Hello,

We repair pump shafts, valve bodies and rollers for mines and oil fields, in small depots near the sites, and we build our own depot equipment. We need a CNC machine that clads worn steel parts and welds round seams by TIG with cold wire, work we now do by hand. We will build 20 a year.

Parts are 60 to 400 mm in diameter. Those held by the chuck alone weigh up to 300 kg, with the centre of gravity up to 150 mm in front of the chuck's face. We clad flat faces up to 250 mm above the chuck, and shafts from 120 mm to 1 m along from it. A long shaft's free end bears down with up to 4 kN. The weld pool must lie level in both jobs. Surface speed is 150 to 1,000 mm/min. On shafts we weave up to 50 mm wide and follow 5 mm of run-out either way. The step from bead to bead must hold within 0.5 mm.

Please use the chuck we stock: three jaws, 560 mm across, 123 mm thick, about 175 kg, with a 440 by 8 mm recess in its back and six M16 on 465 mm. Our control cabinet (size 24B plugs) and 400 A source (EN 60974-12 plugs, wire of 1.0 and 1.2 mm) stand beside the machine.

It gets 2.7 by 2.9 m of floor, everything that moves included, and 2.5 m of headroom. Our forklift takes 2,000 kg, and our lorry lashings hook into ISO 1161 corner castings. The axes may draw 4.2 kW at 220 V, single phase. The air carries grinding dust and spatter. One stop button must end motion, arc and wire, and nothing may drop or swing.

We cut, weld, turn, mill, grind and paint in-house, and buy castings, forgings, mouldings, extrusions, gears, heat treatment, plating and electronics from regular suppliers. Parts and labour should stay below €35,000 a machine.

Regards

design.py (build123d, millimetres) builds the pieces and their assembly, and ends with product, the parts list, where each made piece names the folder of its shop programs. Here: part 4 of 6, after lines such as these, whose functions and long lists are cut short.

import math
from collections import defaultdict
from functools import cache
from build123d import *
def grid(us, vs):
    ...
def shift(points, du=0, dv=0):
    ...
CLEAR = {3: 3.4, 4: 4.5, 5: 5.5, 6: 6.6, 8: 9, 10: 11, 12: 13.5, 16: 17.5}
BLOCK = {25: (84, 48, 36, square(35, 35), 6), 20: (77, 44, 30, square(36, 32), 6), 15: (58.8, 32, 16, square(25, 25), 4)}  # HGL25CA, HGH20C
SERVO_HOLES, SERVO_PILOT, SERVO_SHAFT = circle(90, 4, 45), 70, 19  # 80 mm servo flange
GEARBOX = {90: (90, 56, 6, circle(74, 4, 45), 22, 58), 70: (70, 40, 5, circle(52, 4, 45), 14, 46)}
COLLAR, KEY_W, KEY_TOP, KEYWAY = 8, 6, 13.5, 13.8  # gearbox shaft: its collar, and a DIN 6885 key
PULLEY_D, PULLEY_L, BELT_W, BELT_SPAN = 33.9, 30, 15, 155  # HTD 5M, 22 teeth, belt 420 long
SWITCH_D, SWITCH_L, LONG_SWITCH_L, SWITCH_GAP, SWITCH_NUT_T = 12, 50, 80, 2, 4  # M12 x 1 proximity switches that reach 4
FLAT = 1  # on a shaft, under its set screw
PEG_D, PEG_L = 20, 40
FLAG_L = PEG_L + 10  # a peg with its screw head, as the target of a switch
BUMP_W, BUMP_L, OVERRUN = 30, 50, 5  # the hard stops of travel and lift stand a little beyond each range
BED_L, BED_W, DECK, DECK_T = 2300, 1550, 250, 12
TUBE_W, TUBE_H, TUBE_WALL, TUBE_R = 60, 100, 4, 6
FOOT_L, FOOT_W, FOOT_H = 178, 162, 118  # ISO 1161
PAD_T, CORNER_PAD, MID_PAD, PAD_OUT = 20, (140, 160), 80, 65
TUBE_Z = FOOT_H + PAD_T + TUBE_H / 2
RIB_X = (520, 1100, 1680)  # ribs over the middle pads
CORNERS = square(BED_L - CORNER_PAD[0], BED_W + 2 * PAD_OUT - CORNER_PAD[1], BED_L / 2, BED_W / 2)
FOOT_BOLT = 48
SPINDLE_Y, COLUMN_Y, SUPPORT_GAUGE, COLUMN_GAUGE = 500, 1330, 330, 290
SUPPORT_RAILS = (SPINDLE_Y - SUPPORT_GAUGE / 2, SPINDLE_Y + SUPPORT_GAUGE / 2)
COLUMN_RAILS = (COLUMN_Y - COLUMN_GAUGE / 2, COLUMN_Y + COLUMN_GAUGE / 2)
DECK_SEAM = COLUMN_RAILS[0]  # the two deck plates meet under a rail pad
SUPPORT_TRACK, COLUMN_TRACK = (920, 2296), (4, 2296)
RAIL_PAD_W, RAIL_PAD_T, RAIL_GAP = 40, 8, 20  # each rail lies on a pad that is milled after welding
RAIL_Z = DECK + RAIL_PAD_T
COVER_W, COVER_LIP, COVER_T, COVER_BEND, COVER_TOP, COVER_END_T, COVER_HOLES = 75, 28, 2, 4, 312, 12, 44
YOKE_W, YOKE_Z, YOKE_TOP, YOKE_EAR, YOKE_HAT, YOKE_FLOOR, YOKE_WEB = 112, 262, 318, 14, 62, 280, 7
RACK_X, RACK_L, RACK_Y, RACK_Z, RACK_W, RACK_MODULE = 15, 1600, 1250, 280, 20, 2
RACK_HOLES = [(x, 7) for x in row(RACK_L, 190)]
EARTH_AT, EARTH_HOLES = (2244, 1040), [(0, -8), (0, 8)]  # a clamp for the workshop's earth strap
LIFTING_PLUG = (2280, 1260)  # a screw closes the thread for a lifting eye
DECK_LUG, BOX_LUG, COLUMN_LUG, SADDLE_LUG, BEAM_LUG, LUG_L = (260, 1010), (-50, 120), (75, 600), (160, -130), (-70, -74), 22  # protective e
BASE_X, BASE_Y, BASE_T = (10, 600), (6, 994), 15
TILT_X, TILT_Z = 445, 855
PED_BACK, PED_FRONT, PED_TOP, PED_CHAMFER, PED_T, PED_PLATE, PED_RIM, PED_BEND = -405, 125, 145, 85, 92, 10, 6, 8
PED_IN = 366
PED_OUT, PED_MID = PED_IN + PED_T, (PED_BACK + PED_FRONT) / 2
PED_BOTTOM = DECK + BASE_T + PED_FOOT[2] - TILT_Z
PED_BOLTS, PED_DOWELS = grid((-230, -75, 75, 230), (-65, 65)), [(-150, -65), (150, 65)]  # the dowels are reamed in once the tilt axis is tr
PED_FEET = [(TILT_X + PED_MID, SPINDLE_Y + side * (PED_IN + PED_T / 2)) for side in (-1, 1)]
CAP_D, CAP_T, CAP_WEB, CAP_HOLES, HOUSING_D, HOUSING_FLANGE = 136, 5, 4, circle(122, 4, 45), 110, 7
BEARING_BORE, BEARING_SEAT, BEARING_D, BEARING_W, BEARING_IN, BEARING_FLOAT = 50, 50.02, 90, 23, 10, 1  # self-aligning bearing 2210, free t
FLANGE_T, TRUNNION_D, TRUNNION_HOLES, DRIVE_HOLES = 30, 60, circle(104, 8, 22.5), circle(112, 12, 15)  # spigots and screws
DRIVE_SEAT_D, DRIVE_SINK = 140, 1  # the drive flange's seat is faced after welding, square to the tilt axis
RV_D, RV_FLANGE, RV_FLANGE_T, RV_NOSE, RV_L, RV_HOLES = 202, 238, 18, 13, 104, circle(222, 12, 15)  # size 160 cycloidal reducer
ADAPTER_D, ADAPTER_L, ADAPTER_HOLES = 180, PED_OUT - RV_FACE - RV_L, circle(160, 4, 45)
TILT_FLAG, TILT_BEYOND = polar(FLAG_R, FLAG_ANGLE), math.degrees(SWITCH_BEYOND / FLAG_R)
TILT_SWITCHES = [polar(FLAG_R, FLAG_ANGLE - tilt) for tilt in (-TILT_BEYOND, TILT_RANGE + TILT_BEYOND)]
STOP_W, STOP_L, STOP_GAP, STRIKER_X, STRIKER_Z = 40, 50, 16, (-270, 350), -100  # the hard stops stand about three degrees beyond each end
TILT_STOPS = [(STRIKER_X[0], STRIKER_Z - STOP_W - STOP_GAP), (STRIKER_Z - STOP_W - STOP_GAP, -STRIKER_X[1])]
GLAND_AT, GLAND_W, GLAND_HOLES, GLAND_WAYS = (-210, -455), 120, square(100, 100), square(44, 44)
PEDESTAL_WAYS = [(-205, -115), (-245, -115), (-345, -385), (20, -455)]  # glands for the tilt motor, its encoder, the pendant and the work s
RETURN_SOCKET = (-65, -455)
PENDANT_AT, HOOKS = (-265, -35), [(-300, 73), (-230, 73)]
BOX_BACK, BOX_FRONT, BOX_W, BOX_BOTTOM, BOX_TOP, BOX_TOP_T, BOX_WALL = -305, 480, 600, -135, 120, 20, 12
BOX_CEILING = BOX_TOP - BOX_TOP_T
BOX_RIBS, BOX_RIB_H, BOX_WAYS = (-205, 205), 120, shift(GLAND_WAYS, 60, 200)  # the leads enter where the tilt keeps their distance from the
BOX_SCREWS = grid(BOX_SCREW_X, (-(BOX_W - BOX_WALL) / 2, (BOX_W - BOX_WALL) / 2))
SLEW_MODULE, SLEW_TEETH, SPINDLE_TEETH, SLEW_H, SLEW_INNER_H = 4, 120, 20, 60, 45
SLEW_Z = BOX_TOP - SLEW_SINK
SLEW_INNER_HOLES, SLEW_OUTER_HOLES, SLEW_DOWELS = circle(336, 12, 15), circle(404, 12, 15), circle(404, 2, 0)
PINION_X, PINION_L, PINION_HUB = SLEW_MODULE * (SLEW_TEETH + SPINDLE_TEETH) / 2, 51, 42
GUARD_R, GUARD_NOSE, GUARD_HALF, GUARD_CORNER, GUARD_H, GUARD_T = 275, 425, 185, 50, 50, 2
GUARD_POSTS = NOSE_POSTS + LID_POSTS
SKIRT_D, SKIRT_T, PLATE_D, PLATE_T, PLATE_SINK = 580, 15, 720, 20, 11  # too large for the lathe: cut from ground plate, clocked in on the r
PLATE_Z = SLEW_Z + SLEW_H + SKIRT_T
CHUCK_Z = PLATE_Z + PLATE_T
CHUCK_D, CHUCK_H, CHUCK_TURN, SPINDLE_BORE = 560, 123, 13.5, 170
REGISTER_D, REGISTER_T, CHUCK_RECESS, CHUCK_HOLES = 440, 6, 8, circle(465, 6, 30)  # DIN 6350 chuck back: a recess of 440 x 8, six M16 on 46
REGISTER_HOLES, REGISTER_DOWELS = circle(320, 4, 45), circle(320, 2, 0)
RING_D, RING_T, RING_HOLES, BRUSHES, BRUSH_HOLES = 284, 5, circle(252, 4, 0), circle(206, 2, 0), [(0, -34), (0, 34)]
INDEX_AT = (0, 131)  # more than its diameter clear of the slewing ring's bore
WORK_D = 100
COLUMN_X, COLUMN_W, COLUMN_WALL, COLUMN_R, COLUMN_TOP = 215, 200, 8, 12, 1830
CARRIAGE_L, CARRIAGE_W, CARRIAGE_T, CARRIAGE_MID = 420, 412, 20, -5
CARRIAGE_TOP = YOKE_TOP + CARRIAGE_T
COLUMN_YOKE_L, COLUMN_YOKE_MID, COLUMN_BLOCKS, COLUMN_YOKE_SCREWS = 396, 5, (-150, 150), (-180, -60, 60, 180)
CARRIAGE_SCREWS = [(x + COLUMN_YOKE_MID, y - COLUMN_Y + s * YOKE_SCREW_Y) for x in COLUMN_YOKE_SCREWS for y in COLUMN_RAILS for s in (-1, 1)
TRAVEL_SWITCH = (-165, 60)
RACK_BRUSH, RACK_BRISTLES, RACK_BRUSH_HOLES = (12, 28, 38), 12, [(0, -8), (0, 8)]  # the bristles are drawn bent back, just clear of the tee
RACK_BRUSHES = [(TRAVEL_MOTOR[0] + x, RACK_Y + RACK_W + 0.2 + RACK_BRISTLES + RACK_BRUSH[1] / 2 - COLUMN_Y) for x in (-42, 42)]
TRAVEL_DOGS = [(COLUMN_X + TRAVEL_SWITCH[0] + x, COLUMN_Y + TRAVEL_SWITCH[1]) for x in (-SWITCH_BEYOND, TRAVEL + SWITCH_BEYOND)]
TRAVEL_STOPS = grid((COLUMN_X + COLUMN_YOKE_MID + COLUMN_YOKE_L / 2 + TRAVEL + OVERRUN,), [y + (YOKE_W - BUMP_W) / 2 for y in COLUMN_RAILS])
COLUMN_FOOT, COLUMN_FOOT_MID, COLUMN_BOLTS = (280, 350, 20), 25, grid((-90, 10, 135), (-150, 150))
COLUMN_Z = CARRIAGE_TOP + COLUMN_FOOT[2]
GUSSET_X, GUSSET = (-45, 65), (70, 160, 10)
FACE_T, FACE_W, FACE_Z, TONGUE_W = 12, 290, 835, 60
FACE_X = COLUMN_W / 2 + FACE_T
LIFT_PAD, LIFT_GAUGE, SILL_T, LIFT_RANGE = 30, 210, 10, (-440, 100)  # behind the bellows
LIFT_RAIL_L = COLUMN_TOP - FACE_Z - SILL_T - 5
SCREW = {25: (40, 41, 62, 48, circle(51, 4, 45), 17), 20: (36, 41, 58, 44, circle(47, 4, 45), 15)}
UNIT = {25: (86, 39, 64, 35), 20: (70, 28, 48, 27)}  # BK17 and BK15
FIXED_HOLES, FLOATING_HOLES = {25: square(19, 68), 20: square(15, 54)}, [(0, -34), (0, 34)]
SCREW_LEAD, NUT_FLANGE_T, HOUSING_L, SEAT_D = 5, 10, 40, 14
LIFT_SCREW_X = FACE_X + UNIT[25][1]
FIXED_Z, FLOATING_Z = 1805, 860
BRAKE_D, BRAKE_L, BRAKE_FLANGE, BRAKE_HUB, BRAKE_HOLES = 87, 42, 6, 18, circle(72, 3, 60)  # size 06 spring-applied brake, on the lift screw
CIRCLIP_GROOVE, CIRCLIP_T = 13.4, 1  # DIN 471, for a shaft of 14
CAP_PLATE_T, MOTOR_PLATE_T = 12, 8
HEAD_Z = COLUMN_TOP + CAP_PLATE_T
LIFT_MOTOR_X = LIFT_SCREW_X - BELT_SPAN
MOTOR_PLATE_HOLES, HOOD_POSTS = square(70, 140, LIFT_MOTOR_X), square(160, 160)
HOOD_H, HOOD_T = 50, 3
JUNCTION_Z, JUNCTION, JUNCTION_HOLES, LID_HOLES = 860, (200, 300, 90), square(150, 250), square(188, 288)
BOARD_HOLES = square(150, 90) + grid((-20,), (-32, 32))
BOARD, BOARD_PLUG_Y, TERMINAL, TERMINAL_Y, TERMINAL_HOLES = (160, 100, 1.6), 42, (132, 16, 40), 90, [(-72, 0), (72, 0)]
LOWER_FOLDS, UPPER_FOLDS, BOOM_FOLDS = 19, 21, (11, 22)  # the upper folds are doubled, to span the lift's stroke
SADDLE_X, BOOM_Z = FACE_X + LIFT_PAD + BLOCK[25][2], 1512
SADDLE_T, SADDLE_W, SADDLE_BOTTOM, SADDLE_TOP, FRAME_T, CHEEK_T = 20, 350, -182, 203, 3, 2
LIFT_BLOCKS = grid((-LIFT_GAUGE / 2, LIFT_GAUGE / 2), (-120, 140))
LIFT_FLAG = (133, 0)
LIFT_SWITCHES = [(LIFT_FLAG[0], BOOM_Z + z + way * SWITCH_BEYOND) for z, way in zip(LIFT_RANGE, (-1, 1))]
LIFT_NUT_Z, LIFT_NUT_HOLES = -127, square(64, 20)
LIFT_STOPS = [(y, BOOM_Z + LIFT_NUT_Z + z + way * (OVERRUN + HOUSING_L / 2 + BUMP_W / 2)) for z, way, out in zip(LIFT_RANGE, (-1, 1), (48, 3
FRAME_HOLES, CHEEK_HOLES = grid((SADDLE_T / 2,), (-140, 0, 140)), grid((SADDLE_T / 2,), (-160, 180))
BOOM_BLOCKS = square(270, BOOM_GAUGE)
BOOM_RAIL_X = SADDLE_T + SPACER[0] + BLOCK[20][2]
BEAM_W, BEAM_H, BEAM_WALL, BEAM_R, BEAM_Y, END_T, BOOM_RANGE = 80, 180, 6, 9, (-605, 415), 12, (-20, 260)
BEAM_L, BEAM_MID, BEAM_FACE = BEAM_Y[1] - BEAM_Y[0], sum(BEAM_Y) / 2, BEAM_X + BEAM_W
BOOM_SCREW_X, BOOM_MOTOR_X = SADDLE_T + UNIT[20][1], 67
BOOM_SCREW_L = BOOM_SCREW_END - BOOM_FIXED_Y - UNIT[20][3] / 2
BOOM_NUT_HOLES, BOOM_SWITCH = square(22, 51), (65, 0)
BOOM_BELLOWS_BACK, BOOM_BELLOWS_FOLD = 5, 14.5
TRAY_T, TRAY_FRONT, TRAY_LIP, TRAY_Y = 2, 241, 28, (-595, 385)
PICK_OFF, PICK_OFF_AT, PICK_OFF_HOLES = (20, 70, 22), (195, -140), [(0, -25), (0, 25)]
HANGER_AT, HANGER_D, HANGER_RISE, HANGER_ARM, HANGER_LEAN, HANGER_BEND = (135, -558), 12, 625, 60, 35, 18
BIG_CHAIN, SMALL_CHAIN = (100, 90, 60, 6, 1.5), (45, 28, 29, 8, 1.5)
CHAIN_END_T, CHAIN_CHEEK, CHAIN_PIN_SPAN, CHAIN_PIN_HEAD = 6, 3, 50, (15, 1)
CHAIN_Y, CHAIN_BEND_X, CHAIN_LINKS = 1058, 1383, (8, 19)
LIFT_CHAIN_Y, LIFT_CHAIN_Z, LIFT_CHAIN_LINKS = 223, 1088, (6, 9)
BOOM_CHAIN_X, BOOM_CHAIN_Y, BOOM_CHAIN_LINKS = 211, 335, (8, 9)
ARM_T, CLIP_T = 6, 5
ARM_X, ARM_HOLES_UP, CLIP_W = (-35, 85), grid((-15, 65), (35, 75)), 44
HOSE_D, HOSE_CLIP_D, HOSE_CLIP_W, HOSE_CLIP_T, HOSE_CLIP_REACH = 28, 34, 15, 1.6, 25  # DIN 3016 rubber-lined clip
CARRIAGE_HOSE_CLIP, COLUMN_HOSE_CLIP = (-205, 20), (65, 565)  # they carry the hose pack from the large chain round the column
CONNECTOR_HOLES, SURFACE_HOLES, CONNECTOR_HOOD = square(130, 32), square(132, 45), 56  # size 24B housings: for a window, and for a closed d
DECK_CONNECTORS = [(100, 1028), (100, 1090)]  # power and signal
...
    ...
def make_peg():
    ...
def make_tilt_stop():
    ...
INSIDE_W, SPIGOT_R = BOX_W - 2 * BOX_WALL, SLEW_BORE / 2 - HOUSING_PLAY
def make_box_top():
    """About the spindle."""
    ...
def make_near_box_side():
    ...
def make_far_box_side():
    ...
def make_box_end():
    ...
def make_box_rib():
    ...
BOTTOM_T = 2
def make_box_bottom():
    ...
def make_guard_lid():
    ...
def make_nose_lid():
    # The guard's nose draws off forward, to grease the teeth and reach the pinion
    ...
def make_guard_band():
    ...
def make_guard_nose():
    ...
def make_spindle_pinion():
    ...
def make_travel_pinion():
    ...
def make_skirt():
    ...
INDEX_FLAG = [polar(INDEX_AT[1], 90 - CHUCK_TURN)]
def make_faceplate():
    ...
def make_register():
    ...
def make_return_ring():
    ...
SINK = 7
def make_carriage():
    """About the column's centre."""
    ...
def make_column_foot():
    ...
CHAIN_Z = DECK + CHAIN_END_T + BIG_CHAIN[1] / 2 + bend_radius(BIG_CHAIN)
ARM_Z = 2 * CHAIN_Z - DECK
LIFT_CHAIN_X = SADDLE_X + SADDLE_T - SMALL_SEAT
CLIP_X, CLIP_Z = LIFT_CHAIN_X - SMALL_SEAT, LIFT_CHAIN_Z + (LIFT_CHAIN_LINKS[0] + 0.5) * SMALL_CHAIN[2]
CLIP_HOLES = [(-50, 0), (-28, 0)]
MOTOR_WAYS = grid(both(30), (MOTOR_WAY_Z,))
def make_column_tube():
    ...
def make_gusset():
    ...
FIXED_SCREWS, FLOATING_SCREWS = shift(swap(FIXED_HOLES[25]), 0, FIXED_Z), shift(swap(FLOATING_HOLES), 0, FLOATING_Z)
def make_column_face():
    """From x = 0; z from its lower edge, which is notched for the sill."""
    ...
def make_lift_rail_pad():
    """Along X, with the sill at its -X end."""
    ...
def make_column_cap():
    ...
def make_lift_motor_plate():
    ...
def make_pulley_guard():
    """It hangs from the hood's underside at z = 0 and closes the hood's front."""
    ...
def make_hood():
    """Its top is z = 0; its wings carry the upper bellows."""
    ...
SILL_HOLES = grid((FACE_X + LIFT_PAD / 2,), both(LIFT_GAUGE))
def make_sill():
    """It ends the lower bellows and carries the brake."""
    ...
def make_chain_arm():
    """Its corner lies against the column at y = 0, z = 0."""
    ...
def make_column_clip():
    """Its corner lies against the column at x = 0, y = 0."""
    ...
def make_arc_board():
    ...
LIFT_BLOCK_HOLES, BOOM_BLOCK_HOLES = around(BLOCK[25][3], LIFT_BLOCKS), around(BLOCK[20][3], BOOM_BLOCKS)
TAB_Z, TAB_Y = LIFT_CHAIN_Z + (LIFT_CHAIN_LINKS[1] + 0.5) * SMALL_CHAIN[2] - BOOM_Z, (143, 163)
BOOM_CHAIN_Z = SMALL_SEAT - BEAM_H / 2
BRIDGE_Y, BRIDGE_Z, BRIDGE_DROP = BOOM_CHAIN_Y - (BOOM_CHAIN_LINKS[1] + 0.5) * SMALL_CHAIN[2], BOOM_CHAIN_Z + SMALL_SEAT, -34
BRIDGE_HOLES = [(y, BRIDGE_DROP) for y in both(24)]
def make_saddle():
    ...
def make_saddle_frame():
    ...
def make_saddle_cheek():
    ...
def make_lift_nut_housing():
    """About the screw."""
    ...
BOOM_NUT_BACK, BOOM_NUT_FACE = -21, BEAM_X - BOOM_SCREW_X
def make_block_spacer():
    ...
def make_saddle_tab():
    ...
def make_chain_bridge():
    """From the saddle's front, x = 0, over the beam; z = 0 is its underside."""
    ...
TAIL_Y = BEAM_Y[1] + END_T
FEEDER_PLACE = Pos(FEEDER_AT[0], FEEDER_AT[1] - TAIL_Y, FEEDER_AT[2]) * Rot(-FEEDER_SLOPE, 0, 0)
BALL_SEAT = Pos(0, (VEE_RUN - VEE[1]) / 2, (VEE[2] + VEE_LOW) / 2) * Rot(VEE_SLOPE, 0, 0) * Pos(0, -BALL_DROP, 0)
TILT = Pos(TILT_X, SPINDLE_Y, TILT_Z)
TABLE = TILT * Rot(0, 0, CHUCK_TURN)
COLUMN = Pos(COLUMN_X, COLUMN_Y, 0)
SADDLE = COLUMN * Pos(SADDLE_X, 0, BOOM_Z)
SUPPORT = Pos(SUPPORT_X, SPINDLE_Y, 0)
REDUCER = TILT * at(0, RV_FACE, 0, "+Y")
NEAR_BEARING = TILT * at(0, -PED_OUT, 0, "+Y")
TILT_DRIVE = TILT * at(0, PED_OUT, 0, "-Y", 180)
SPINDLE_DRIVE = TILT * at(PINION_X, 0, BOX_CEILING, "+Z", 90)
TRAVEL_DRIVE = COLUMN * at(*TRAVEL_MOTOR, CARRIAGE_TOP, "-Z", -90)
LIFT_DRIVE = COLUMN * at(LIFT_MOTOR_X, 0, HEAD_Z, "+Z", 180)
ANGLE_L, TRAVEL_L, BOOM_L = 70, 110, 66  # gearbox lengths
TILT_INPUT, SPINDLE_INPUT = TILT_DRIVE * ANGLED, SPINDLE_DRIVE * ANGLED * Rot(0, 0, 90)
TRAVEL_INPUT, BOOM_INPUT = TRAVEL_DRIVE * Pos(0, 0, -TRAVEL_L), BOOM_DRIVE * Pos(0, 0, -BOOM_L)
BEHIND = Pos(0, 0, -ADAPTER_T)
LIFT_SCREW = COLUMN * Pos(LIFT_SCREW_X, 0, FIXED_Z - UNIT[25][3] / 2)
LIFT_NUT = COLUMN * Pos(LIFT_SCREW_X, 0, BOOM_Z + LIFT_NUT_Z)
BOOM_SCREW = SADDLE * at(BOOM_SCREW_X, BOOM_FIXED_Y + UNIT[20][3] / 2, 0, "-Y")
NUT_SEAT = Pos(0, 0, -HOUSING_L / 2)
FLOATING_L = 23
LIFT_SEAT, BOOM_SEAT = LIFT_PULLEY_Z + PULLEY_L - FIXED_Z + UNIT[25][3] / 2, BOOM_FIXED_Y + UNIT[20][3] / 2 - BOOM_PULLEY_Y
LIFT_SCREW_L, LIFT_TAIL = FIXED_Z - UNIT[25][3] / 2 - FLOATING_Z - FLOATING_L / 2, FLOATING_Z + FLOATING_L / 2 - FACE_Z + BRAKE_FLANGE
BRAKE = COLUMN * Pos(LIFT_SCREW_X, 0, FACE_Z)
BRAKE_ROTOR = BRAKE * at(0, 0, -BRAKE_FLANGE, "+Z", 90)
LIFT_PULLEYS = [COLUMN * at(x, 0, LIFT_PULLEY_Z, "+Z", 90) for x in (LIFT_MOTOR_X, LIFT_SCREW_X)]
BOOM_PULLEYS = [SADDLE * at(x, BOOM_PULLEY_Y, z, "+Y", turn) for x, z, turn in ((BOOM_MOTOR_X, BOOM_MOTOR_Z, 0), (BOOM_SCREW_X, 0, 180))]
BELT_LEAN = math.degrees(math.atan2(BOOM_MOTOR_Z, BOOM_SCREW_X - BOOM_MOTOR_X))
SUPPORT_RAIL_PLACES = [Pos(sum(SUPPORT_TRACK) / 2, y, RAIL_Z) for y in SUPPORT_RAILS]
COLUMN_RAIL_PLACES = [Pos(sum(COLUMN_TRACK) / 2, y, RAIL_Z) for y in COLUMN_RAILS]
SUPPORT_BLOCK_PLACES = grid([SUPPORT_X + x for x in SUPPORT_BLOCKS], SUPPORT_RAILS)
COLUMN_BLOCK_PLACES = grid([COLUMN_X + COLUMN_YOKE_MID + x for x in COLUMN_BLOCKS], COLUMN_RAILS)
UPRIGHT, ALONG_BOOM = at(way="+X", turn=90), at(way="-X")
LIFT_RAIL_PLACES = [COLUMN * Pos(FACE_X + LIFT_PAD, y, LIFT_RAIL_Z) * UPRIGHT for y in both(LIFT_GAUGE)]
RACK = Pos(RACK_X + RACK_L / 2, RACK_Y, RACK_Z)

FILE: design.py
CORNER_PLACES = [at(x, y, 0, "+Z", 180 * (y > BED_W / 2)) for x, y in CORNERS]
MIDDLE_PADS = grid(RIB_X, (MID_PAD / 2, BED_W - MID_PAD / 2)) + grid((MID_PAD / 2, BED_L - MID_PAD / 2), (BED_W / 2,))
GLAND = TILT * at(GLAND_AT[0], PED_IN, GLAND_AT[1], "-Y")
CONNECTOR, DECK_PLUGS = TILT * at(GLAND_AT[0], PED_OUT, GLAND_AT[1], "+Y"), spots("+Z", DECK, DECK_CONNECTORS)
SERVICES = Pos(*SERVICE_AT, DECK)
SOCKETS = spots("-X", 0, [SERVICE_SOCKET], SERVICES) + spots("+Y", PED_OUT, [RETURN_SOCKET], TILT)
COUPLING_PLACES = spots("-X", 0, COUPLINGS, SERVICES)
JUNCTION_BOX = COLUMN * at(-COLUMN_W / 2, 0, JUNCTION_Z, "-X")
PENDANT_PLACE = TILT * Pos(PENDANT_AT[0], -PED_OUT, PENDANT_AT[1])
BRUSH_PLACES = spots("+Z", BOX_TOP, BRUSHES, TILT)
PEG_PLACES = spots("+Y", BOX_W / 2, [TILT_FLAG], TILT) + spots("-X", 0, [LIFT_FLAG], SADDLE)
TILT_SWITCH_PLACES = spots("-Y", BOX_W / 2 + FLAG_L + SWITCH_GAP, TILT_SWITCHES, TILT)
LIFT_SWITCH_PLACES = spots("+X", SADDLE_X - FLAG_L - SWITCH_GAP, LIFT_SWITCHES, COLUMN)
INDEX_SWITCH_PLACE = TILT * Pos(*INDEX_AT, PLATE_Z - GUARD_H - 6 - SWITCH_GAP)
TRAVEL_SWITCH_PLACE = COLUMN * at(*TRAVEL_SWITCH, DECK + 10 + SWITCH_GAP, "-Z")
BOOM_SWITCH_PLACE = SADDLE * at(BOOM_SCREW_X + BOOM_NUT_BACK - SWITCH_GAP, *BOOM_SWITCH, "+X")
PARK_PLACE = at(*PARK_AT, DECK, "+Z", 90)
PARK_SWITCH_PLACE = at(PARK_AT[0], SPINDLE_Y + SUPPORT_BASE[0] / 2 + SWITCH_GAP, PARK_Z, "-Y")
LEAD_CLIP_PLACES = [at(*q, DECK, "+Z", turn) for q, turn in zip(LEAD_CLIPS, (-90, -90, -90, -90, 0))]
RACK_BRUSH_PLACES = spots("+Z", YOKE_TOP, RACK_BRUSHES, COLUMN)
SWITCH_NUTS = [*spots("-Y", PED_IN, TILT_SWITCHES, TILT), TILT * at(*INDEX_AT, BOX_CEILING, "-Z"), COLUMN * at(*TRAVEL_SWITCH, YOKE_TOP, "-Z"),
               *spots("-X", COLUMN_W / 2, LIFT_SWITCHES, COLUMN), SADDLE * at(0, *BOOM_SWITCH, "-X"), at(PARK_AT[0], PARK_AT[1] + SERVICE_T, PARK_Z, "+Y")]
LUGS = [at(*DECK_LUG, DECK, "+Z", 180), TILT * at(*BOX_LUG, BOX_CEILING, "-Z", -90), COLUMN * at(-COLUMN_W / 2, *COLUMN_LUG, "-X", -90), SADDLE * at(0, *SADDLE_LUG, "-X", -90),
        SADDLE * at(BEAM_FACE, *BEAM_LUG, "+X")]
HOSE_CLIPS = [COLUMN * at(*CARRIAGE_HOSE_CLIP, CARRIAGE_TOP, "+Z", 180), COLUMN * at(*point("+Y", COLUMN_W / 2, *COLUMN_HOSE_CLIP), "+Y", 90)]
CHAIN = Pos(CHAIN_BEND_X, CHAIN_Y, CHAIN_Z)
LIFT_CHAIN = COLUMN * Pos(LIFT_CHAIN_X, LIFT_CHAIN_Y, LIFT_CHAIN_Z) * at(way="+X", turn=-90)
BOOM_CHAIN = SADDLE * at(BOOM_CHAIN_X, BOOM_CHAIN_Y, BOOM_CHAIN_Z, "+Z", 90)
TAIL = SADDLE * Pos(0, TAIL_Y, 0)
FEEDER = TAIL * FEEDER_PLACE
HANGER = SADDLE * Pos(*HANGER_AT, -BEAM_H / 2 - TRAY_T - 8)
PICK_OFF_PLACE = SADDLE * Pos(*PICK_OFF_AT, -BEAM_H / 2)
CLAMP = SUPPORT * Pos(0, -SUPPORT_GAUGE / 2 - YOKE_W / 2, CLAMP_Z)
JACK = SUPPORT * Pos(0, 0, SUPPORT_TOP)
WORM = JACK * at(0, *JACK_WORM, "+X")
PLATFORM_TOP = PLATFORM_Z + PLATFORM[2]
VEES = [SUPPORT * at(0, side * VEE_Y, PLATFORM_TOP + INSULATOR_T, "+Z", 90 - 90 * side) for side in (-1, 1)]
BALL_SEATS = [v * Pos(0, 0, VEE_FOOT[2]) * BALL_SEAT for v in VEES]
SLEEVES = [v * at(0, 0, -INSULATOR_T - PLATFORM[2], "-Z") for v in VEES]
CENTRE = [(0, 0)]


def chain_ends(place, size, links):
    seat = bend_radius(size) + size[1] / 2 + CHAIN_END_T
    return [place * Pos(-links[0] * size[2], 0, -seat), place * at(-links[1] * size[2], 0, seat, "-Z")]


BIG_ENDS = chain_ends(CHAIN, BIG_CHAIN, CHAIN_LINKS)
LIFT_ENDS, BOOM_ENDS = chain_ends(LIFT_CHAIN, SMALL_CHAIN, LIFT_CHAIN_LINKS), chain_ends(BOOM_CHAIN, SMALL_CHAIN, BOOM_CHAIN_LINKS)


def on_each(places, way, level, points):
    return [s for place in places for s in spots(way, level, points, place)]


placed, standards = defaultdict(list), {}


def copies(name, piece, *places):
    """Location * piece for each place; it notes the copies, for the lists in product."""
    placed[name] += places
    standards[name] = piece.label
    return [place * piece for place in places]


if __name__ == "__main__":
    assembly = Compound(children=[
        *copies("Side tube", make_side_tube(), at(BED_L / 2, TUBE_W / 2, TUBE_Z), at(BED_L / 2, BED_W - TUBE_W / 2, TUBE_Z, "+Z", 180)),  # Side tube
        *copies("End tube", make_end_tube(), at(TUBE_W / 2, BED_W / 2, TUBE_Z, "+Z", -90), at(BED_L - TUBE_W / 2, BED_W / 2, TUBE_Z, "+Z", 90)),  # End tube
        *copies("Cross rib", make_cross_rib(), *[at(x, BED_W / 2, TUBE_Z, "+Z", 90) for x in RIB_X]),  # Cross rib
        *copies("Front deck", make_front_deck(), Pos(0, 0, DECK - DECK_T)),  # Front deck
        *copies("Rear deck", make_rear_deck(), Pos(0, DECK_SEAM, DECK - DECK_T)),  # Rear deck
        *copies("Corner pad", make_corner_pad(), *[c * Pos(0, 0, FOOT_H) for c in CORNER_PLACES]),  # Corner pad
        *copies("Middle pad", make_middle_pad(), *spots("+Z", FOOT_H, MIDDLE_PADS)),  # Middle pad
        *copies("Support rail pad", make_support_rail_pad(), *[r * Pos(0, 0, -RAIL_PAD_T) for r in SUPPORT_RAIL_PLACES]),  # Support rail pad
        *copies("Column rail pad", make_column_rail_pad(), *[r * Pos(0, 0, -RAIL_PAD_T) for r in COLUMN_RAIL_PLACES]),  # Column rail pad
        *copies("Rack pad", make_rack_pad(), Pos(RACK_X + RACK_L / 2, RACK_PAD_Y, DECK)),  # Rack pad
        *copies("Positioner base", make_positioner_base(), Pos(*BASE_MID, DECK)),  # Positioner base
        *copies("Travel stop", make_travel_stop(), *[at(x, y, DECK + BUMP_W / 2, "+X") for x, y in TRAVEL_STOPS]),  # Travel stop
        *copies("Foot", make_foot(), *CORNER_PLACES),  # Foot
        *copies("Foot screw", cap_screw(12, 40), *on_each(CORNER_PLACES, "+Z", FOOT_H + PAD_T, [(0, -FOOT_BOLT)])),  # Foot screw
        *copies("Support rail", guide_rail(25, rail_length(SUPPORT_TRACK)), *SUPPORT_RAIL_PLACES),  # Support rail

        *copies("Support block", guide_block(25), *spots("+Z", RAIL_Z, SUPPORT_BLOCK_PLACES)),  # Support block
        *copies("Column rail", guide_rail(25, rail_length(COLUMN_TRACK)), *COLUMN_RAIL_PLACES),  # Column rail
        *copies("Column block", guide_block(25), *spots("+Z", RAIL_Z, COLUMN_BLOCK_PLACES)),  # Column block
        *copies("Bed rail screw", cap_screw(6, 20), *rail_screws(25, rail_length(SUPPORT_TRACK), SUPPORT_RAIL_PLACES), *rail_screws(25, rail_length(COLUMN_TRACK), COLUMN_RAIL_PLACES)),  # Bed rail screw
        *copies("Rack", make_rack(), RACK),  # Rack
        *copies("Rack screw", cap_screw(6, 30), *spots("+Z", RACK_W, RACK_HOLES, RACK)),  # Rack screw
        *copies("Travel dog", cap_screw(10, 10), *spots("+Z", DECK, TRAVEL_DOGS)),  # Travel dog
        *copies("Support yoke", make_support_yoke(), *[at(SUPPORT_X, y, YOKE_SEAT, "+Z", 180 * k) for k, y in enumerate(SUPPORT_RAILS)]),  # Support yoke
        *copies("Column yoke", make_column_yoke(), *[Pos(COLUMN_X + COLUMN_YOKE_MID, y, YOKE_SEAT) for y in COLUMN_RAILS]),  # Column yoke
        *copies("Support yoke screw", button_screw(6, 12), *spots("+Z", YOKE_SEAT + YOKE_WEB, around(BLOCK[25][3], SUPPORT_BLOCK_PLACES))),  # Support yoke screw
        *copies("Column yoke screw", button_screw(6, 12), *spots("+Z", YOKE_SEAT + YOKE_WEB, around(BLOCK[25][3], COLUMN_BLOCK_PLACES))),  # Column yoke screw
        *copies("Cover end", make_cover_end(), *spots("+Z", DECK, COVER_END_PLACES)),  # Cover end
        *copies("Support rail cover", make_support_rail_cover(), *[r * Pos(0, 0, COVER_TOP - RAIL_Z) for r in SUPPORT_RAIL_PLACES]),  # Support rail cover
        *copies("Column rail cover", make_column_rail_cover(), *[r * Pos(0, 0, COVER_TOP - RAIL_Z) for r in COLUMN_RAIL_PLACES]),  # Column rail cover
        *copies("Cover screw", button_screw(6, 70), *spots("+Z", COVER_TOP, COVER_SCREWS)),  # Cover screw
        *copies("Earth block", make_earth_block(), Pos(*EARTH_AT, DECK)),  # Earth block
        *copies("Earth screw", cap_screw(5, 25), *spots("+Z", DECK + EARTH_BLOCK[2], shift(EARTH_HOLES, *EARTH_AT))),  # Earth screw
        *copies("Lifting plug", cap_screw(16, 10), Pos(*LIFTING_PLUG, DECK)),  # Lifting plug
        *copies("Earth lug", make_earth_lug(), *LUGS),  # Earth lug
        *copies("Lug screw", cap_screw(6, 10), *on_each(LUGS, "+Z", 1, CENTRE)),  # Lug screw
        *copies("Connector", make_connector(), CONNECTOR),  # Connector
        *copies("Deck connector", make_deck_connector(), *DECK_PLUGS),  # Deck connector
        *copies("Connector screw", cap_screw(5, 12), *on_each(DECK_PLUGS, "+Z", 5, SURFACE_HOLES), *spots("+Z", 5, CONNECTOR_HOLES, CONNECTOR)),  # Connector screw
        *copies("Service bracket", make_service_bracket(), SERVICES),  # Service bracket
        *copies("Service bracket screw", cap_screw(6, 16), *spots("+Z", SERVICE_T, SERVICE_HOLES, SERVICES)),  # Service bracket screw
        *copies("Weld socket", make_weld_socket(), *SOCKETS),  # Weld socket
        *copies("Weld socket screw", cap_screw(5, 12), *on_each(SOCKETS, "+Z", SOCKET_FLANGE, SOCKET_HOLES)),  # Weld socket screw
        *copies("Hose coupling", make_coupling(), *COUPLING_PLACES),  # Hose coupling
        *copies("Park bracket", make_park_bracket(), PARK_PLACE),  # Park bracket
        *copies("Park bracket screw", cap_screw(6, 16), *spots("+Z", SERVICE_T, PARK_HOLES, PARK_PLACE)),  # Park bracket screw
        *copies("Park switch", make_switch(), PARK_SWITCH_PLACE),  # Park switch
        *copies("Lead clip", make_lead_clip(), *LEAD_CLIP_PLACES),  # Lead clip
        *copies("Lead clip screw", button_screw(5, 10), *on_each(LEAD_CLIP_PLACES, "+Z", LEAD_CLIP_T, CENTRE)),  # Lead clip screw

        *copies("Pedestal foot", make_pedestal_foot(), *spots("+Z", DECK + BASE_T, PED_FEET)),  # Pedestal foot
        *copies("Near outer plate", make_near_outer_plate(), TILT * Pos(0, -PED_OUT, 0)),  # Near outer plate
        *copies("Near inner plate", make_near_inner_plate(), TILT * Pos(0, -PED_IN - PED_PLATE, 0)),  # Near inner plate
        *copies("Far inner plate", make_far_inner_plate(), TILT * Pos(0, PED_IN, 0)),  # Far inner plate
        *copies("Far outer plate", make_far_outer_plate(), TILT * Pos(0, PED_OUT - PED_PLATE, 0)),  # Far outer plate
        *copies("Pedestal rim", make_pedestal_rim(), *[at(x, y, TILT_Z, "+Z", turn) for x, y in PED_FEET for turn in (0, 180)]),  # Pedestal rim
        *copies("Pedestal screw", cap_screw(12, 25), *spots("+Z", TILT_Z + PED_BOTTOM, around(PED_BOLTS, PED_FEET))),  # Pedestal screw
        *copies("Pedestal dowel", dowel(24), *spots("+Z", TILT_Z + PED_BOTTOM - 24, around(PED_DOWELS, PED_FEET))),  # Pedestal dowel
        *copies("Gland plate", make_gland_plate(), GLAND),  # Gland plate
        *copies("Cable gland", make_cable_gland(), *spots("+Z", GLAND_T, GLAND_WAYS, GLAND), *spots("-X", -COLUMN_W / 2, MOTOR_WAYS, COLUMN), *spots("-Z", BOX_BOTTOM - BOTTOM_T, BOX_WAYS, TILT), *spots("+Y", PED_OUT, PEDESTAL_WAYS, TILT)),  # Cable gland
        *copies("Gland nut", make_gland_nut(), *spots("+Z", 0, GLAND_WAYS, GLAND), *spots("-Z", BOX_BOTTOM, BOX_WAYS, TILT)),  # Gland nut
        *copies("Gland screw", button_screw(5, 10), *spots("+Z", GLAND_T, GLAND_HOLES, GLAND)),  # Gland screw
        *copies("Reducer case", make_reducer_case(), REDUCER),  # Reducer case
        *copies("Reducer output", make_reducer_output(), REDUCER),  # Reducer output
        *copies("Reducer input", make_reducer_input(), REDUCER * Rot(0, 0, 180)),  # Reducer input
        *copies("Reducer screw", cap_screw(10, 30), *spots("-Z", RV_NOSE, RV_HOLES, REDUCER)),  # Reducer screw
        *copies("Input screw", cap_screw(8, 35), *spots("-Z", 44, CENTRE, REDUCER)),  # Input screw
        *copies("Motor adapter", make_motor_adapter(), REDUCER * Pos(0, 0, RV_L)),  # Motor adapter
        *copies("Adapter screw", cap_screw(8, 35), *spots("+Z", RV_L + ADAPTER_L, ADAPTER_HOLES, REDUCER)),  # Adapter screw
        *copies("Tilt gearbox", gearbox(90, ANGLE_L, True), TILT_DRIVE),  # Tilt gearbox
        *copies("Tilt shaft", output_shaft(90), TILT_DRIVE),  # Tilt shaft
        *copies("Tilt motor flange", make_motor_flange(), TILT_INPUT),  # Tilt motor flange
        *copies("Tilt servo", servo(True), TILT_INPUT * BEHIND),  # Tilt servo
        *copies("Tilt gearbox screw", cap_screw(6, 20), *spots("+Z", ADAPTER_WALL, GEARBOX[90][3], TILT_DRIVE)),  # Tilt gearbox screw
        *copies("Tilt stop", make_tilt_stop(), *spots("-Y", PED_IN, TILT_STOPS, TILT)),  # Tilt stop
        *copies("Tilt striker", make_tilt_stop(), *spots("+Y", BOX_W / 2, grid(STRIKER_X, (STRIKER_Z,)), TILT)),  # Tilt striker
        *copies("Peg", make_peg(), *PEG_PLACES),  # Peg
        *copies("Peg screw", cap_screw(10, 50), *on_each(PEG_PLACES, "+Z", PEG_L, CENTRE)),  # Peg screw
        *copies("Tilt switch", make_switch(), *TILT_SWITCH_PLACES),  # Tilt switch
        *copies("Switch nut", make_switch_nut(), *SWITCH_NUTS),  # Switch nut
        *copies("Bearing housing", make_bearing_housing(), NEAR_BEARING),  # Bearing housing
        *copies("Bearing outer ring", make_bearing_outer(), NEAR_BEARING * Pos(0, 0, BEARING_IN)),  # Bearing outer ring
        *copies("Bearing inner ring", make_bearing_inner(), NEAR_BEARING * Pos(0, 0, BEARING_IN)),  # Bearing inner ring
        *copies("Bearing cap", make_bearing_cap(), NEAR_BEARING * Pos(0, 0, -HOUSING_FLANGE)),  # Bearing cap
        *copies("Bearing cap screw", sunk_screw(6, 20), *spots("-Z", -HOUSING_FLANGE - CAP_T, CAP_HOLES, NEAR_BEARING)),  # Bearing cap screw
        *copies("Pendant hook", make_hook(), *spots("-Y", -PED_OUT, HOOKS, TILT)),  # Pendant hook
        *copies("Pendant", make_pendant(), PENDANT_PLACE),  # Pendant
        *copies("Pendant panel", make_pendant_panel(), PENDANT_PLACE),  # Pendant panel
        *copies("Stop button", make_stop_button(), PENDANT_PLACE * at(80, -PENDANT[1], 40, "-Y")),  # Stop button

        *copies("Box top", make_box_top(), TILT * Pos(0, 0, BOX_CEILING)),  # Box top
        *copies("Near box side", make_near_box_side(), TILT * Pos(0, -BOX_W / 2, 0)),  # Near box side
        *copies("Far box side", make_far_box_side(), TILT * Pos(0, INSIDE_W / 2, 0)),  # Far box side
        *copies("Box end", make_box_end(), *[TILT * Pos(x, 0, BOX_BOTTOM) for x in (BOX_BACK + BOX_WALL / 2, BOX_FRONT - BOX_WALL / 2)]),  # Box end
        *copies("Box rib", make_box_rib(), *[TILT * Pos(x, 0, BOX_CEILING) for x in BOX_RIBS]),  # Box rib
        *copies("Box bottom", make_box_bottom(), TILT * Pos(0, 0, BOX_BOTTOM - BOTTOM_T)),  # Box bottom
        *copies("Box bottom screw", button_screw(5, 10), *spots("-Z", BOX_BOTTOM - BOTTOM_T, BOX_SCREWS, TILT)),  # Box bottom screw
        *copies("Trunnion", make_trunnion(), TILT * at(0, -BOX_W / 2, 0, "-Y")),  # Trunnion
        *copies("Trunnion screw", cap_screw(12, 35), *spots("+Y", -INSIDE_W / 2, TRUNNION_HOLES, TILT)),  # Trunnion screw
        *copies("Drive flange", make_drive_flange(), TILT * at(0, BOX_W / 2 - DRIVE_SINK, 0, "+Y")),  # Drive flange
        *copies("Drive screw", cap_screw(12, 70), *spots("-Y", INSIDE_W / 2, DRIVE_HOLES, TILT)),  # Drive screw
        *copies("Spindle gearbox", gearbox(90, ANGLE_L, True), SPINDLE_DRIVE),  # Spindle gearbox
        *copies("Spindle shaft", output_shaft(90), SPINDLE_DRIVE),  # Spindle shaft
        *copies("Spindle motor flange", make_motor_flange(), SPINDLE_INPUT),  # Spindle motor flange
        *copies("Spindle servo", servo(True), SPINDLE_INPUT * BEHIND),  # Spindle servo
        *copies("Spindle gearbox screw", cap_screw(6, 30), *spots("+Z", BOX_TOP_T, GEARBOX[90][3], SPINDLE_DRIVE)),  # Spindle gearbox screw
        *copies("Spindle pinion", make_spindle_pinion(), SPINDLE_DRIVE * Pos(0, 0, COLLAR)),  # Spindle pinion
        *copies("Pinion washer", washer(8.4, 32, 3), *on_each((SPINDLE_DRIVE, TRAVEL_DRIVE), "+Z", COLLAR + PINION_L, CENTRE)),  # Pinion washer
        *copies("Pinion screw", button_screw(8, 20), *on_each((SPINDLE_DRIVE, TRAVEL_DRIVE), "+Z", COLLAR + PINION_L + 3, CENTRE)),  # Pinion screw
        *copies("Slewing inner ring", make_slewing_inner(), TILT * Pos(0, 0, SLEW_Z)),  # Slewing inner ring
        *copies("Slewing outer ring", make_slewing_outer(), TABLE * Pos(0, 0, SLEW_Z)),  # Slewing outer ring
        *copies("Slewing screw", cap_screw(10, 60), *spots("+Z", SLEW_Z + SLEW_INNER_H, SLEW_INNER_HOLES, TILT)),  # Slewing screw
        *copies("Brush holder", make_brush_holder(), *BRUSH_PLACES),  # Brush holder
        *copies("Brush", make_brush(), *BRUSH_PLACES),  # Brush
        *copies("Brush holder screw", cap_screw(6, 20), *on_each(BRUSH_PLACES, "-Z", -BOX_TOP_T - 8, BRUSH_HOLES)),  # Brush holder screw
        *copies("Index switch", make_switch(), INDEX_SWITCH_PLACE),  # Index switch
        *copies("Guard spacer", make_spacer(), *spots("+Z", BOX_TOP, GUARD_POSTS, TILT)),  # Guard spacer
        *copies("Guard lid", make_guard_lid(), TILT * Pos(0, 0, BOX_TOP + GUARD_H)),  # Guard lid
        *copies("Nose lid", make_nose_lid(), TILT * Pos(0, 0, BOX_TOP + GUARD_H)),  # Nose lid
        *copies("Guard band", make_guard_band(), TILT * Pos(0, 0, BOX_TOP)),  # Guard band
        *copies("Guard nose", make_guard_nose(), *[TILT * at(0, 0, BOX_TOP + GUARD_H / 2, way) for way in ("+Z", "-Z")]),  # Guard nose
        *copies("Guard screw", button_screw(6, 10), *spots("+Z", BOX_TOP + GUARD_H + GUARD_T, GUARD_POSTS, TILT)),  # Guard screw
        *copies("Skirt", make_skirt(), TABLE * Pos(0, 0, PLATE_Z - SKIRT_T)),  # Skirt
        *copies("Faceplate", make_faceplate(), TABLE * Pos(0, 0, PLATE_Z)),  # Faceplate
        *copies("Faceplate screw", cap_screw(10, 40), *spots("+Z", CHUCK_Z - PLATE_SINK, SLEW_OUTER_HOLES, TABLE)),  # Faceplate screw
        *copies("Faceplate dowel", dowel(45), *spots("-Z", CHUCK_Z - 1, SLEW_DOWELS, TABLE)),  # Faceplate dowel
        *copies("Return ring", make_return_ring(), TABLE * Pos(0, 0, PLATE_Z - RING_T)),  # Return ring
        *copies("Return ring screw", sunk_screw(5, 16), *spots("-Z", PLATE_Z - RING_T, RING_HOLES, TABLE)),  # Return ring screw
        *copies("Index flag", make_spacer(), *spots("-Z", PLATE_Z, INDEX_FLAG, TABLE)),  # Index flag
        *copies("Index target", cap_screw(6, 10), *spots("-Z", PLATE_Z - GUARD_H, INDEX_FLAG, TABLE)),  # Index target
        *copies("Register", make_register(), TABLE * Pos(0, 0, CHUCK_Z)),  # Register
        *copies("Register dowel", dowel(24), *spots("+Z", PLATE_Z + 1, REGISTER_DOWELS, TABLE)),  # Register dowel
        *copies("Register screw", sunk_screw(6, 20), *spots("+Z", CHUCK_Z + REGISTER_T, REGISTER_HOLES, TABLE)),  # Register screw
        *copies("Chuck", make_chuck(), TABLE * Pos(0, 0, CHUCK_Z)),  # Chuck
        *copies("Chuck pinion", make_chuck_pinion(), *[TABLE * Rot(0, 0, a) * at(CHUCK_D / 2 - 4, 0, CHUCK_Z + 38, "+X") for a in (60, 180, 300)]),  # Chuck pinion
        *copies("Jaw", make_jaw(), *[TABLE * Rot(0, 0, a) * Pos(WORK_D / 2, 0, CHUCK_Z + CHUCK_H) for a in (0, 120, 240)]),  # Jaw
        *copies("Chuck screw", cap_screw(16, 120), *spots("+Z", CHUCK_Z + CHUCK_H - 20, CHUCK_HOLES, TABLE)),  # Chuck screw
        *copies("Workpiece", make_workpiece(), TABLE * Pos(0, 0, CHUCK_Z + CHUCK_H)),  # Workpiece

        *copies("Carriage", make_carriage(), COLUMN * Pos(0, 0, YOKE_TOP)),  # Carriage
        *copies("Carriage screw", cap_screw(6, 25), *spots("+Z", CARRIAGE_TOP - SINK, CARRIAGE_SCREWS, COLUMN)),  # Carriage screw
        *copies("Travel gearbox", gearbox(90, TRAVEL_L), TRAVEL_DRIVE),  # Travel gearbox
        *copies("Travel shaft", output_shaft(90), TRAVEL_DRIVE),  # Travel shaft
        *copies("Travel motor flange", make_motor_flange(), TRAVEL_INPUT),  # Travel motor flange
        *copies("Travel servo", servo(), TRAVEL_INPUT * BEHIND),  # Travel servo
        *copies("Travel gearbox screw", cap_screw(6, 30), *spots("+Z", CARRIAGE_T, GEARBOX[90][3], TRAVEL_DRIVE)),  # Travel gearbox screw
        *copies("Travel pinion", make_travel_pinion(), TRAVEL_DRIVE * Pos(0, 0, COLLAR)),  # Travel pinion
        *copies("Rack brush", make_rack_brush(), *RACK_BRUSH_PLACES),  # Rack brush
        *copies("Rack brush screw", cap_screw(4, 50), *on_each(RACK_BRUSH_PLACES, "-Z", -RACK_BRUSH[2], RACK_BRUSH_HOLES)),  # Rack brush screw
        *copies("Travel switch", make_switch(LONG_SWITCH_L), TRAVEL_SWITCH_PLACE),  # Travel switch
        *copies("Column foot", make_column_foot(), COLUMN * Pos(COLUMN_FOOT_MID, 0, CARRIAGE_TOP)),  # Column foot
        *copies("Column screw", cap_screw(10, 35), *spots("+Z", COLUMN_Z, COLUMN_BOLTS, COLUMN)),  # Column screw
        *copies("Column tube", make_column_tube(), COLUMN * Pos(0, 0, COLUMN_Z)),  # Column tube
        *copies("Gusset", make_gusset(), *[COLUMN * at(x, side * COLUMN_W / 2, COLUMN_Z, "+Z", 90 - 90 * side) for x in GUSSET_X for side in (-1, 1)]),  # Gusset
        *copies("Column face", make_column_face(), COLUMN * Pos(COLUMN_W / 2, 0, FACE_Z)),  # Column face
        *copies("Lift rail pad", make_lift_rail_pad(), *[r * Pos(0, 0, -LIFT_PAD) for r in LIFT_RAIL_PLACES]),  # Lift rail pad
        *copies("Column cap", make_column_cap(), COLUMN * Pos(0, 0, COLUMN_TOP)),  # Column cap
        *copies("Lift stop", make_travel_stop(), *spots("+X", FACE_X, LIFT_STOPS, COLUMN)),  # Lift stop
        *copies("Lift rail", guide_rail(25, LIFT_RAIL_L), *LIFT_RAIL_PLACES),  # Lift rail
        *copies("Lift block", guide_block(25), *[SADDLE * Pos(-BLOCK[25][2], y, z) * UPRIGHT for y, z in LIFT_BLOCKS]),  # Lift block
        *copies("Lift rail screw", cap_screw(6, 25), *rail_screws(25, LIFT_RAIL_L, LIFT_RAIL_PLACES)),  # Lift rail screw
        *copies("Sill", make_sill(), COLUMN * Pos(0, 0, FACE_Z)),  # Sill
        *copies("Sill screw", cap_screw(6, 20), *spots("-Z", FACE_Z, SILL_HOLES, COLUMN)),  # Sill screw
        *copies("Lift switch", make_switch(), *LIFT_SWITCH_PLACES),  # Lift switch
        *copies("Lift ball screw", ball_screw(25, LIFT_SCREW_L, LIFT_SEAT, LIFT_TAIL), LIFT_SCREW * Rot(0, 0, 90)),  # Lift ball screw
        *copies("Lift ball nut", ball_nut(25), LIFT_NUT * NUT_SEAT),  # Lift ball nut
        *copies("Lift nut housing", make_lift_nut_housing(), LIFT_NUT),  # Lift nut housing
        *copies("Lift nut screw", cap_screw(6, 20), *spots("-Z", -NUT_FLANGE_T, SCREW[25][4], LIFT_NUT * NUT_SEAT)),  # Lift nut screw
        *copies("Lift fixed unit", bearing_unit(25, UNIT[25][3], FIXED_HOLES[25], CLEAR[8], SCREW[25][5]), COLUMN * Pos(LIFT_SCREW_X, 0, FIXED_Z)),  # Lift fixed unit
        *copies("Lift fixed ring", bearing_unit_ring(UNIT[25][3], SCREW[25][5]), COLUMN * Pos(LIFT_SCREW_X, 0, FIXED_Z)),  # Lift fixed ring
        *copies("Lift floating unit", bearing_unit(25, FLOATING_L, FLOATING_HOLES, CLEAR[8], SCREW[25][5]), COLUMN * Pos(LIFT_SCREW_X, 0, FLOATING_Z)),  # Lift floating unit
        *copies("Lift floating ring", bearing_unit_ring(FLOATING_L, SCREW[25][5]), COLUMN * Pos(LIFT_SCREW_X, 0, FLOATING_Z)),  # Lift floating ring
        *copies("Lift locknut", locknut(SCREW[25][5]), LIFT_SCREW * Pos(0, 0, UNIT[25][3])),  # Lift locknut
        *copies("Lift unit screw", cap_screw(8, 65), *spots("+X", LIFT_SCREW_X + unit_shoulder(25), FIXED_SCREWS + FLOATING_SCREWS, COLUMN)),  # Lift unit screw
        *copies("Lift brake", make_brake(), BRAKE),  # Lift brake
        *copies("Brake rotor", make_brake_rotor(), BRAKE_ROTOR),  # Brake rotor
        *copies("Brake screw", cap_screw(4, 50), *spots("-Z", -BRAKE_L, BRAKE_HOLES, BRAKE)),  # Brake screw
        *copies("Circlip", washer(CIRCLIP_GROOVE, 19, CIRCLIP_T), BRAKE_ROTOR * at(0, 0, -BRAKE_HUB, "-Z")),  # Circlip
        *copies("Key", make_key(), BRAKE_ROTOR * Pos(0, 0, -BRAKE_HUB / 2), *[p * Pos(0, 0, PULLEY_L / 2) for p in (LIFT_PULLEYS[1], BOOM_PULLEYS[1])]),  # Key
        *copies("Lift motor plate", make_lift_motor_plate(), COLUMN * Pos(LIFT_MOTOR_X, 0, HEAD_Z)),  # Lift motor plate
        *copies("Lift servo", make_lift_servo(), LIFT_DRIVE),  # Lift servo
        *copies("Lift rotor", make_lift_rotor(), LIFT_DRIVE * Rot(0, 0, -90)),  # Lift rotor
        *copies("Lift servo screw", cap_screw(6, 18), *spots("-Z", -10, SERVO_HOLES, LIFT_DRIVE)),  # Lift servo screw
        *copies("Motor plate screw", cap_screw(6, 16), *spots("+Z", HEAD_Z + MOTOR_PLATE_T, MOTOR_PLATE_HOLES, COLUMN)),  # Motor plate screw
        *copies("Motor pulley", pulley(SERVO_SHAFT), LIFT_PULLEYS[0]),  # Motor pulley
        *copies("Pulley", pulley(SEAT_D), LIFT_PULLEYS[1], *BOOM_PULLEYS),  # Pulley
        *copies("Pulley screw", set_screw(5, 8), *[p * at(bore / 2 - FLAT + 8, 0, HUB_L / 2, "+X") for p, bore in zip(LIFT_PULLEYS + BOOM_PULLEYS, (SERVO_SHAFT, SEAT_D, SEAT_D, SEAT_D))]),  # Pulley screw
        *copies("Belt", make_belt(), LIFT_PULLEYS[0] * Rot(0, 0, -90), BOOM_PULLEYS[0] * Rot(0, 0, BELT_LEAN)),  # Belt
        *copies("Hood spacer", make_spacer(), *spots("+Z", HEAD_Z, HOOD_POSTS, COLUMN)),  # Hood spacer
        *copies("Hood", make_hood(), COLUMN * Pos(0, 0, HEAD_Z + HOOD_H + HOOD_T)),  # Hood
        *copies("Pulley guard", make_pulley_guard(), COLUMN * Pos(0, 0, HEAD_Z + HOOD_H)),  # Pulley guard
        *copies("Hood screw", button_screw(6, 12), *spots("+Z", HEAD_Z + HOOD_H + HOOD_T, HOOD_POSTS, COLUMN)),  # Hood screw
        *copies("Junction box", make_junction_box(), JUNCTION_BOX),  # Junction box
        *copies("Junction box screw", cap_screw(5, 10), *spots("+Z", 3, JUNCTION_HOLES, JUNCTION_BOX)),  # Junction box screw
        *copies("Arc board", make_arc_board(), JUNCTION_BOX * Pos(0, 0, 13)),  # Arc board
        *copies("Board screw", cap_screw(3, 8), *spots("+Z", 13 + BOARD[2], BOARD_HOLES, JUNCTION_BOX)),  # Board screw
        *copies("Terminal strip", make_terminal_strip(), *spots("+Z", 13, grid((0,), (-TERMINAL_Y, TERMINAL_Y)), JUNCTION_BOX)),  # Terminal strip
        *copies("Terminal screw", cap_screw(4, 10), *spots("+Z", 17, TERMINAL_SCREWS, JUNCTION_BOX)),  # Terminal screw
        *copies("Junction lid", make_junction_lid(), JUNCTION_BOX * Pos(0, 0, JUNCTION[2])),  # Junction lid
        *copies("Lid screw", button_screw(4, 12), *spots("+Z", JUNCTION[2] + 3, LID_HOLES, JUNCTION_BOX)),  # Lid screw
        *copies("Chain arm", make_chain_arm(), COLUMN * Pos(0, -COLUMN_W / 2, ARM_Z)),  # Chain arm
        *copies("Chain arm screw", cap_screw(8, 16), *spots("-Y", -COLUMN_W / 2 - ARM_T, shift(ARM_HOLES_UP, 0, ARM_Z), COLUMN)),  # Chain arm screw

        *copies("Column clip", make_column_clip(), COLUMN * Pos(CLIP_X, COLUMN_W / 2, CLIP_Z)),  # Column clip
        *copies("Column clip screw", cap_screw(5, 12), *spots("+Y", COLUMN_W / 2 + CLIP_T, shift(CLIP_HOLES, CLIP_X, CLIP_Z), COLUMN)),  # Column clip screw
        *copies("Hose clip", make_hose_clip(), *HOSE_CLIPS),  # Hose clip
        *copies("Hose clip screw", cap_screw(6, 10), *on_each(HOSE_CLIPS, "+Z", HOSE_CLIP_T, CENTRE)),  # Hose clip screw

        *copies("Drag chain", drag_chain(BIG_CHAIN, CHAIN_LINKS), CHAIN),  # Drag chain
        *copies("Chain fixed end", chain_end(BIG_CHAIN, CLEAR[6]), BIG_ENDS[0]),  # Chain fixed end
        *copies("Chain moving end", chain_end(BIG_CHAIN, 6), BIG_ENDS[1]),  # Chain moving end
        *copies("Fixed end screw", cap_screw(6, 16), *spots("+Z", CHAIN_END_T, chain_end_holes(BIG_CHAIN), BIG_ENDS[0])),  # Fixed end screw
        *copies("Moving end screw", cap_screw(6, 12), *spots("-Z", -ARM_T, chain_end_holes(BIG_CHAIN), BIG_ENDS[1])),  # Moving end screw
        *copies("Lift chain", drag_chain(SMALL_CHAIN, LIFT_CHAIN_LINKS), LIFT_CHAIN),  # Lift chain
        *copies("Lift chain end", chain_end(SMALL_CHAIN, 5), *LIFT_ENDS),  # Lift chain end
        *copies("Lift chain screw", cap_screw(5, 10), *on_each(LIFT_ENDS, "-Z", -CLIP_T, chain_end_holes(SMALL_CHAIN))),  # Lift chain screw
        *copies("Boom chain", drag_chain(SMALL_CHAIN, BOOM_CHAIN_LINKS), BOOM_CHAIN),  # Boom chain
        *copies("Boom chain end", chain_end(SMALL_CHAIN, 5), *BOOM_ENDS),  # Boom chain end
        *copies("Boom chain screw", button_screw(5, 8), *spots("-Z", -TRAY_T, chain_end_holes(SMALL_CHAIN), BOOM_ENDS[0])),  # Boom chain screw
        *copies("Bridge end screw", cap_screw(5, 10), *spots("-Z", -CLIP_T, chain_end_holes(SMALL_CHAIN), BOOM_ENDS[1])),  # Bridge end screw
        *copies("Lower bellows", make_lower_bellows(), SADDLE * at(SADDLE_T, 0, SADDLE_BOTTOM - FRAME_T, "-Z")),  # Lower bellows
        *copies("Upper bellows", make_upper_bellows(), SADDLE * Pos(SADDLE_T, 0, SADDLE_TOP + FRAME_T)),  # Upper bellows
        *copies("Front bellows", boom_bellows(BEAM_Y[0], BOOM_FOLDS[0]), SADDLE * at(BOOM_BELLOWS_BACK, -SADDLE_W / 2 - CHEEK_T, 0, "-Y", 180)),  # Front bellows
        *copies("Rear bellows", boom_bellows(BEAM_Y[1], BOOM_FOLDS[1]), SADDLE * at(BOOM_BELLOWS_BACK, SADDLE_W / 2 + CHEEK_T, 0, "+Y", 180)),  # Rear bellows

        *copies("Saddle", make_saddle(), SADDLE),  # Saddle
        *copies("Saddle screw", cap_screw(6, 25), *spots("+X", SADDLE_T, LIFT_BLOCK_HOLES, SADDLE)),  # Saddle screw
        *copies("Lift housing screw", cap_screw(8, 35), *spots("+X", SADDLE_T, shift(LIFT_NUT_HOLES, 0, LIFT_NUT_Z), SADDLE)),  # Lift housing screw
        *copies("Saddle frame", make_saddle_frame(), SADDLE * at(0, 0, SADDLE_BOTTOM, "-Z"), SADDLE * Pos(0, 0, SADDLE_TOP)),  # Saddle frame
        *copies("Frame screw", button_screw(5, 10), *spots("-Z", SADDLE_BOTTOM - FRAME_T, FRAME_HOLES, SADDLE), *spots("+Z", SADDLE_TOP + FRAME_T, FRAME_HOLES, SADDLE)),  # Frame screw
        *copies("Saddle cheek", make_saddle_cheek(), SADDLE * Pos(0, -SADDLE_W / 2 - CHEEK_T, 0), SADDLE * Pos(0, SADDLE_W / 2, 0)),  # Saddle cheek
        *copies("Cheek screw", button_screw(5, 10), *spots("-Y", -SADDLE_W / 2 - CHEEK_T, CHEEK_HOLES, SADDLE), *spots("+Y", SADDLE_W / 2 + CHEEK_T, CHEEK_HOLES, SADDLE)),  # Cheek screw
        *copies("Saddle tab", make_saddle_tab(), SADDLE * Pos(SADDLE_T, 0, TAB_Z)),  # Saddle tab
        *copies("Chain bridge", make_chain_bridge(), SADDLE * Pos(SADDLE_T, BRIDGE_Y, BRIDGE_Z)),  # Chain bridge
        *copies("Saddle clip screw", cap_screw(5, 12), *spots("+X", SADDLE_T + CLIP_T, grid(TAB_Y, (TAB_Z,)) + shift(BRIDGE_HOLES, BRIDGE_Y, BRIDGE_Z), SADDLE)),  # Saddle clip screw
        *copies("Block spacer", make_block_spacer(), *[SADDLE * Pos(SADDLE_T, y, z) for y, z in BOOM_BLOCKS]),  # Block spacer
        *copies("Boom block", guide_block(20), *[SADDLE * Pos(BOOM_RAIL_X, y, z) * ALONG_BOOM for y, z in BOOM_BLOCKS]),  # Boom block
        *copies("Boom block screw", cap_screw(5, 70), *spots("-X", 0, BOOM_BLOCK_HOLES, SADDLE)),  # Boom block screw
        *copies("Boom switch", make_switch(), BOOM_SWITCH_PLACE),  # Boom switch
        *copies("Boom ball screw", ball_screw(20, BOOM_SCREW_L, BOOM_SEAT), BOOM_SCREW * Rot(0, 0, 180)),  # Boom ball screw
        *copies("Boom stop washer", washer(8.4, 32, 3), *spots("-Z", -BOOM_SCREW_L, CENTRE, BOOM_SCREW)),  # Boom stop washer
